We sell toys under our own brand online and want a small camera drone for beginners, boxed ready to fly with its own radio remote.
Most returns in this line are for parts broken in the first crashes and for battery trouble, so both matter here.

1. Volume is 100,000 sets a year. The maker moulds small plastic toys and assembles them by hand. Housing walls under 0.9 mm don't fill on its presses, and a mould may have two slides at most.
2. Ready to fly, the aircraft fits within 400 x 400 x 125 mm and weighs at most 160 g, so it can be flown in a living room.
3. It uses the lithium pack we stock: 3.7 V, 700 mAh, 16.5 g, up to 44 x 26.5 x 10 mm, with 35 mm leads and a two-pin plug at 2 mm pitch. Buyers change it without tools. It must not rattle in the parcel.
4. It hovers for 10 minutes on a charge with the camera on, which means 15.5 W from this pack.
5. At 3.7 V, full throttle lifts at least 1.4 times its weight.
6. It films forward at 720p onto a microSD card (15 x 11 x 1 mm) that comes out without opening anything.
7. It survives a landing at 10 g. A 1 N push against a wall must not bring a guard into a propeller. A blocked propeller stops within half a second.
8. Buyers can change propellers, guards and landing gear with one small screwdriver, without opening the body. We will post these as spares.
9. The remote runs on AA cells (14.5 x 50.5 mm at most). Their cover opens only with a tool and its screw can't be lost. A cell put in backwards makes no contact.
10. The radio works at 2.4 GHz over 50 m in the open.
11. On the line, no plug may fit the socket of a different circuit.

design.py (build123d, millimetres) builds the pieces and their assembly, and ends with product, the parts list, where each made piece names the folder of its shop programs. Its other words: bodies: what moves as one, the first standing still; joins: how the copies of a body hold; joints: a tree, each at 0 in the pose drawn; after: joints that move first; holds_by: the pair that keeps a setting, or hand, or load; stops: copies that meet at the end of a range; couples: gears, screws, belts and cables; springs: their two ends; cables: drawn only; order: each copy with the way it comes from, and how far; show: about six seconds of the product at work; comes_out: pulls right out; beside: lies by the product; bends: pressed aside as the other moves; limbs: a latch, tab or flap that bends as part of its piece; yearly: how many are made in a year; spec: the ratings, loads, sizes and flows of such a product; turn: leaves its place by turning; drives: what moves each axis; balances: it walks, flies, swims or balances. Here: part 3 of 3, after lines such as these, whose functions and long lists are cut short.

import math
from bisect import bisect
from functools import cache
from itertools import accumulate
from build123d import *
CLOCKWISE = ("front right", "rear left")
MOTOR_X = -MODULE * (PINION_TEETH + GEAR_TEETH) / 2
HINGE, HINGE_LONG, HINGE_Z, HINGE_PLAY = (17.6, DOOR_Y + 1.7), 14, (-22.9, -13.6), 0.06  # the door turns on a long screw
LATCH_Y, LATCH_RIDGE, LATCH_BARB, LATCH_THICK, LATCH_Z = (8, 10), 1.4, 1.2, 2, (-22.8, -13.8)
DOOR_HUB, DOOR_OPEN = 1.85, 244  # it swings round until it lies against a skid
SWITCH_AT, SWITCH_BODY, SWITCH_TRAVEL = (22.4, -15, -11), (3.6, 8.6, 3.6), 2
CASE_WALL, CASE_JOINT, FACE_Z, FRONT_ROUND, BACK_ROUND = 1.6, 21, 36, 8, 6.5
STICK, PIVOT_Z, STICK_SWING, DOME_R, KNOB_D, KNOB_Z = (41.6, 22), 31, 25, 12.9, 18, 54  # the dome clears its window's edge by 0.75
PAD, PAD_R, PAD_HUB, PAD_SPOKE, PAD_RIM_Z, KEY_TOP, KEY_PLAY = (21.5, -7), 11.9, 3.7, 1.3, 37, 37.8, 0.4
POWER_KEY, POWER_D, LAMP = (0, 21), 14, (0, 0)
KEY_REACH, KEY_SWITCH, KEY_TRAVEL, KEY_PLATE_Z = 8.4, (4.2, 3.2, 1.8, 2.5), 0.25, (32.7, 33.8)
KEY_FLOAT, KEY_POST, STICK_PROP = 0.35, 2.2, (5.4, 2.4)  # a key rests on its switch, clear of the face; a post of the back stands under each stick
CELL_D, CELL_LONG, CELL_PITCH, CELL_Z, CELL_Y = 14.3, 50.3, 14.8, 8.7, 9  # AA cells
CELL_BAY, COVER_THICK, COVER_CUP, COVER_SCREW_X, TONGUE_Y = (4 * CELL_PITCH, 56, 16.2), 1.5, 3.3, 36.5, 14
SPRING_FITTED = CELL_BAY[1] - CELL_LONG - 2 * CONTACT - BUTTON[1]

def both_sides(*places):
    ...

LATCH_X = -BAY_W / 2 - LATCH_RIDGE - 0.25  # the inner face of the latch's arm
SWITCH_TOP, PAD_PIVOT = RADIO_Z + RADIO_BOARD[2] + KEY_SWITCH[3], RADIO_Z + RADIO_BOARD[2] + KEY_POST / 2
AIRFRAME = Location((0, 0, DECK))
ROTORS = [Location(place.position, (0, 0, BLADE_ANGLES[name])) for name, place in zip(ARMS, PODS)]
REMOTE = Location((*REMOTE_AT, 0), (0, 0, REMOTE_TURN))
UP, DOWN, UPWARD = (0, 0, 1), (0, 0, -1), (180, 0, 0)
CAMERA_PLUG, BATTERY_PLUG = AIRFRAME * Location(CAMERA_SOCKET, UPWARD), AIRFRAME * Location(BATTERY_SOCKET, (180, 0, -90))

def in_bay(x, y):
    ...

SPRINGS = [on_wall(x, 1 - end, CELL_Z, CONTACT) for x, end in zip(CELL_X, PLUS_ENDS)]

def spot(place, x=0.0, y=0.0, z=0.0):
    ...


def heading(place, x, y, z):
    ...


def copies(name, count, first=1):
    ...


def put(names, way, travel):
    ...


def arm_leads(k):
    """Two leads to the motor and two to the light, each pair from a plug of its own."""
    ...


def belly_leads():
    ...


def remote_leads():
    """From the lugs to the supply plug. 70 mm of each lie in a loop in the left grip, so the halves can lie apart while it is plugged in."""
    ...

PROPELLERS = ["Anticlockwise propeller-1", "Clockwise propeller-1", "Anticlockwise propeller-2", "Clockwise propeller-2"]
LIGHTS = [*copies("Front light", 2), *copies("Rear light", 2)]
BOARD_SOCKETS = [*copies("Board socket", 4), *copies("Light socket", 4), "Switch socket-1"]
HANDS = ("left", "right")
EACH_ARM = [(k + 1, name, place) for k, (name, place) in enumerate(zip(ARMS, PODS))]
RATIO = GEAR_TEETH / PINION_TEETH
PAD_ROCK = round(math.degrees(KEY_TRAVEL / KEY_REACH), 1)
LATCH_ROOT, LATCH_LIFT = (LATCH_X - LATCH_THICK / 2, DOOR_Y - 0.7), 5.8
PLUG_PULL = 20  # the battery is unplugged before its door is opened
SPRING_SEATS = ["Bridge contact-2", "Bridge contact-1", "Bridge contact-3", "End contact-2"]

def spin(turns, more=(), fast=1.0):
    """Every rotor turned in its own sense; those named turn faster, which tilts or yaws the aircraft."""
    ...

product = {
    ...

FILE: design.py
    "bodies": {
        "frame": ["Lower shell-1"],
        **{f"{name} rotor": [f"Rotor shaft-{k}", f"Main gear-{k}", PROPELLERS[k - 1], f"Propeller screw-{k}"] for k, name, place in EACH_ARM},
        **{f"{name} motor": [f"Motor rotor-{k}", f"Pinion-{k}"] for k, name, place in EACH_ARM},
        "door": ["Battery door-1", "Battery pad-1"],
        "battery plug": ["Battery plug-1"],
        "switch": ["Switch slider-1"],
        **{f"{hand} yoke": [f"Stick yoke-{k}"] for k, hand in enumerate(HANDS, 1)},
        **{f"{hand} stick": [f"Stick lever-{k}", f"Stick cap-{k}"] for k, hand in enumerate(HANDS, 1)},
        **{f"{hand} pad": [f"Key pad-{k}"] for k, hand in enumerate(HANDS, 1)},
        "power key": ["Power key-1"],
    },
    "joins": [
        # Bushes and motors sit on crush ribs, pinions and gears on knurls
        *[[f"Bush-{2 * k - n}", f"Motor holder-{k}", "press"] for k in range(1, 5) for n in (0, 1)],
        *[[f"{a}-{k}", f"{b}-{k}", "press"] for k in range(1, 5) for a, b in (("Motor can", "Motor holder"), ("Pinion", "Motor rotor"), ("Main gear", "Rotor shaft"))],
        *[[lens, "Lower shell-1", "glue"] for lens in copies("Light lens", 4)],
        *[[light, lens, "glue"] for light, lens in zip(LIGHTS, copies("Light lens", 4))],
        *[[socket, "Flight board-1", "solder"] for socket in BOARD_SOCKETS],
        *[[part, "Lower shell-1", "glue"] for part in ("Switch case-1", "Camera socket-1", "Battery socket-1")],
        ["Aerial-1", "Flight board-1", "solder"],
        ["Battery-1", "Lower shell-1", "rests"],  # the door's pad presses it against the bay's end
        ["Battery pad-1", "Battery door-1", "glue"],  # self-adhesive
        ["Memory card-1", "Camera module-1", "press"],  # the socket's spring catch holds it
        *[[part, "Remote board-1", "solder"] for part in (*copies("Stick unit", 2), *copies("Key switch", 9), "Indicator-1", "Aerial-2", "Supply socket-1")],
        *[[strip, "Remote back-1", "press"] for strip in (*copies("End contact", 2), *copies("Bridge contact", 3))],  # by their barbs
        *[[spring, strip, "solder"] for spring, strip in zip(copies("Cell spring", 4), SPRING_SEATS)],
        *[[f"Stick cap-{k}", f"Stick lever-{k}", "press"] for k in (1, 2)],  # on two flats; the dome is wider than its window
    ],
    "joints": [
        *[{"name": f"{name} rotor", "type": "hinge", "on": "frame", "moves": f"{name} rotor", "at": spot(place), "axis": UP} for k, name, place in EACH_ARM],
        *[{"name": f"{name} motor", "type": "hinge", "on": "frame", "moves": f"{name} motor", "at": spot(place, MOTOR_X), "axis": UP} for k, name, place in EACH_ARM],
        {"name": "door", "type": "hinge", "on": "frame", "moves": "door", "at": spot(AIRFRAME, *HINGE, sum(HINGE_Z) / 2), "axis": DOWN, "range": [0, DOOR_OPEN], "after": {"battery plug": PLUG_PULL, "door latch": LATCH_LIFT}, "holds_by": ["Battery door-1", "Lower shell-1"]},
        {"name": "battery plug", "type": "slide", "on": "frame", "moves": "battery plug", "at": spot(BATTERY_PLUG), "axis": DOWN, "range": [0, PLUG_PULL], "comes_out": True, "holds_by": ["Battery plug-1", "Battery socket-1"]},
        {"name": "switch", "type": "slide", "on": "frame", "moves": "switch", "at": spot(AIRFRAME, *SWITCH_AT), "axis": [0, 1, 0], "range": [0, SWITCH_TRAVEL], "holds_by": ["Switch slider-1", "Switch case-1"]},
        *[{"name": name, "type": "hinge", "on": "frame", "moves": f"{hand} yoke", "at": spot(REMOTE, *at, PIVOT_Z), "axis": heading(REMOTE, -1, 0, 0), "range": [-STICK_SWING, STICK_SWING], "holds_by": [f"Stick yoke-{k}", f"Stick unit-{k}"]}
          for k, (name, hand, at) in enumerate(zip(("throttle", "pitch"), HANDS, both_sides(STICK)), 1)],
        *[{"name": name, "type": "hinge", "on": f"{hand} yoke", "moves": f"{hand} stick", "at": spot(REMOTE, *at, PIVOT_Z), "axis": heading(REMOTE, 0, 1, 0), "range": [-STICK_SWING, STICK_SWING], "holds_by": [f"Stick lever-{k}", f"Stick yoke-{k}"]}
          for k, (name, hand, at) in enumerate(zip(("yaw", "roll"), HANDS, both_sides(STICK)), 1)],
        *[{"name": f"{hand} pad", "type": "ball", "on": "frame", "moves": f"{hand} pad", "at": spot(REMOTE, *at, PAD_PIVOT), "axis": UP, "range": {"tilt": [-PAD_ROCK, PAD_ROCK], "lean": [-PAD_ROCK, PAD_ROCK], "turn": [-1.5, 1.5]}, "holds_by": [f"Key pad-{k}", f"Key switch button-{4 * k}"]}
          for k, (hand, at) in enumerate(zip(HANDS, both_sides(PAD)), 1)],
        {"name": "power key", "type": "slide", "on": "frame", "moves": "power key", "at": spot(REMOTE, *POWER_KEY, FACE_Z), "axis": DOWN, "range": [-KEY_FLOAT, KEY_TRAVEL], "holds_by": ["Power key-1", "Key switch button-9"]},
    ],
    "limbs": [{"name": "door latch", "of": "Battery door-1", "box": [[LATCH_X - 4, LATCH_Y[0] - 6, LATCH_Z[0] - 1], [LATCH_X + 2, LATCH_ROOT[1], LATCH_Z[1] + 1]], "at": [*LATCH_ROOT, sum(LATCH_Z) / 2], "axis": DOWN, "range": [0, LATCH_LIFT]}],
    "bends": [[f"Key switch button-{k + 1}", f"Key pad-{k // 4 + 1}" if k < 8 else "Power key-1"] for k in range(9)],
    "springs": [{"copy": f"Cell spring-{k}", "from": ["frame", spot(place)], "to": ["frame", spot(place, z=SPRING_FITTED)]} for k, place in enumerate(SPRINGS, 1)],
    "stops": [{"joint": "door", "at": DOOR_OPEN, "between": ["Battery door-1", "Skid-2"]}],
    "couples": [{"follows": f"{name} motor", "drive": f"{name} rotor", "ratio": -RATIO, "between": [f"Pinion-{k}", f"Main gear-{k}"]} for k, name, place in EACH_ARM],
    # Each motor, 0.64 mN m/A and 0.36 ohm, gives 0.86 mN m at a steady 1.6 A and 1.25 at its limit of 2.2 A, through 56 : 8 at nine tenths.
    # The blades hover 148 g at 4,010 rpm and 5.0 mN m; at 4,840 rpm they take 7.2 mN m and lift 215 g together.
    # With 0.08 ohm in cell, protection, plug and leads, full throttle lifts 235 g on a full cell, 217 g at 3.7 V and 199 g at 3.5 V.
    "drives": [{"joint": f"{name} rotor", "by": [f"Motor can-{k}", f"Motor rotor-{k}"], "rated": 0.0054, "peak": 0.0079, "speed": 29000} for k, name, place in EACH_ARM],
    "balances": True,
    "beside": ["Remote back-1"],
    # Battery rail: protected pouch cell, 3.7 V, 4.6 A in hover and 9 A at full throttle, by plug and AWG 22 leads to the flight board's pads J13, J14.
    #   Each motor: its own MOSFET Q1 to Q4, freewheel diode and 20 milliohm shunt, by socket J1 to J4 and the red and blue or white and black leads.
    #   The controller reads each shunt in every pulse and holds the motor to 2.2 A; a blocked rotor reaches that at a quarter of the pulse width, and is cut off within 0.3 s.
    #   Should that limit fail, comparator U5 on the four shunts latches a motor's MOSFET off after 0.1 s over 3 A.
    # Switched rail, 3.7 V 0.25 A: the slide switch on socket J9, by its middle and rear pins, so it is on toward the tail. It carries no motor current: switched off, pull-down resistors hold the four MOSFETs off.
    #   Camera, 0.14 A, and its trigger from the controller: from pads J10 to J12 to the socket in the belly.
    #   Each arm light, 15 mA: transistor Q5 and a resistor of its own, by socket J5 to J8.
    # Logic rail, 2.5 V 40 mA, from regulator U4, which holds while the cell sags to 2.6 V: controller U1, gyroscope and accelerometer U2, radio U3 with its wire aerial.
    # Remote: four AA cells, 6 V 35 mA, from the end contacts to socket J1, then fuse F1, diode D1 and a capacitor that bridges 20 ms; the power key latches Q1, which feeds the 3.3 V regulator.
    "cables": [*[lead for k in range(4) for lead in arm_leads(k)], *belly_leads(), *remote_leads()],
    "order": [
        # A drive is carried by the top of its shaft, and hangs on the gear's hub
        *[group for k in range(1, 5) for group in (
            {"group": f"motor {k}", "steps": [{"put": [f"Motor can-{k}", f"Motor rotor-{k}"]}, put(f"Pinion-{k}", DOWN, 8)]},
            {"group": f"shaft {k}", "steps": [{"put": [f"Rotor shaft-{k}"]}, put(f"Main gear-{k}", UP, 38)]},
            {"group": f"drive {k}", "steps": [{"put": [f"Motor holder-{k}"]}, put(f"Bush-{2 * k - 1}", DOWN, 6), put(f"Bush-{2 * k}", UP, 6), put(f"@motor {k}", UP, 25), put(f"@shaft {k}", DOWN, 36)]})],
        {"group": "flight board", "steps": [{"put": ["Flight board-1"]}, put([*BOARD_SOCKETS, "Aerial-1"], UP, 8)]},
        {"group": "camera", "steps": [{"put": ["Camera bottom-1"]}, put("Camera module-1", UP, 14), put("Camera top-1", UP, 14), put(copies("Camera screw", 2), DOWN, 14), put("Memory card-1", (1, 0, 0), 18)]},
        {"group": "door", "steps": [{"put": ["Battery door-1"]}, put("Battery pad-1", (0, -1, 0), 24)]},
        *[{"group": f"sprung contact {k}", "steps": [{"put": [strip]}, put(f"Cell spring-{k}", heading(place, *UP), 6)]} for k, (strip, place) in enumerate(zip(SPRING_SEATS, SPRINGS), 1)],
        {"group": "remote board", "steps": [{"put": ["Remote board-1"]}, *[put([f"Key switch-{k}", f"Key switch button-{k}"], UP, 6) for k in range(1, 10)], put(["Indicator-1", "Aerial-2"], UP, 8), put("Supply socket-1", DOWN, 8),
                                            *[put([f"Stick unit-{k}", f"Stick yoke-{k}", f"Stick lever-{k}"], UP, 15) for k in (1, 2)], put(copies("Stick cap", 2), UP, 16)]},
        {"group": "remote back", "steps": [{"put": ["Remote back-1"]}, put("End contact-1", DOWN, 24), *[put(f"@sprung contact {k}", DOWN, 24) for k in range(1, 5)]]},
        {"group": "remote", "steps": [{"put": ["Remote front-1"]}, put([*copies("Key pad", 2), "Power key-1"], DOWN, 22), put("@remote board", DOWN, 38), put(copies("Remote board screw", 4), DOWN, 12),
                                      put("Supply plug-1", DOWN, 10), put("@remote back", DOWN, 20), put(copies("Case screw", 6), DOWN, 28), put(copies("Cell", 4), DOWN, 18), put("Screw keeper-1", DOWN, 8),
                                      {"put": ["Cell cover-1"], "turn": {"at": spot(REMOTE, -CELL_BAY[0] / 2 - 1.6, CELL_Y, COVER_THICK + CASE_WALL - 1.5), "axis": heading(REMOTE, 0, 1, 0), "angle": 15}, "path": [[1.2, 0, -0.5], [0, 0, -12]]},
                                      put("Cover screw-1", DOWN, 12)]},
        {"put": ["Lower shell-1"]},
        put(copies("Light lens", 4), UP, 16),
        put(LIGHTS, UP, 16),
        put(["Switch case-1", "Switch slider-1"], UP, 24),
        put(["Camera socket-1", "Battery socket-1"], UP, 16),
        put("@flight board", UP, 14),
        put(copies("Board screw", 4), UP, 14),
        *[put(f"@drive {k}", UP, 16) for k in range(1, 5)],
        put([*copies("Lead plug", 4), *copies("Light plug", 4), "Switch plug-1"], UP, 10),
        put(copies("Pod cover", 4), UP, 30),
        put(copies("Pod screw", 12), DOWN, 16),
        put("Upper shell-1", UP, 22),
        put(copies("Shell screw", 8), DOWN, 24),
        put(copies("Guard", 4), UP, 24),
        put(copies("Guard screw", 4), UP, 10),
        put(PROPELLERS, UP, 26),
        *[put(f"Propeller screw-{k}", heading(place, 0, -1, 0), 6) for k, place in enumerate(ROTORS, 1)],
        put("@camera", DOWN, 12),
        put(copies("Mount screw", 3), DOWN, 14),
        put("Camera plug-1", DOWN, 10),
        put(copies("Skid", 2), DOWN, 10),
        put(copies("Skid screw", 2), DOWN, 10),
        put("Battery-1", heading(in_bay(0, 0), 0, 1, 0), 62),
        put("@door", (0, 1, 0), 24),
        put("Hinge screw-1", DOWN, 18),
        put("Battery plug-1", DOWN, 10),
        put("@remote", (0, -1, 0), 40),
    ],
    "show": [
        {"move": {"switch": SWITCH_TRAVEL, "power key": KEY_TRAVEL}, "seconds": 0.4},
        {"light": True, "seconds": 0.3},
        {"move": {"power key": 0, "throttle": 20, **spin(2)}, "seconds": 1.3},
        {"move": {"pitch": 20, **spin(6, ("rear left", "rear right"), 1.2)}, "seconds": 1.5, "steady": True},
        {"move": {"pitch": 0, "yaw": 20, **spin(11, CLOCKWISE, 1.1)}, "seconds": 1.5, "steady": True},
        {"move": {"throttle": 0, "yaw": 0, **spin(14)}, "seconds": 1.3},
    ],
    "spec": {
        "grams": 356, "size": [350, None, 108], "volts": 3.7, "watts": 16.9, "run_hours": 0.15,
        # Full thrust on each propeller, and a landing at 10 g on the skids
        "loads": [*[{"on": name, "newtons": 0.55, "way": UP} for name in PROPELLERS], *[{"on": name, "newtons": 7.3, "way": UP} for name in copies("Skid", 2)]],
    },
}
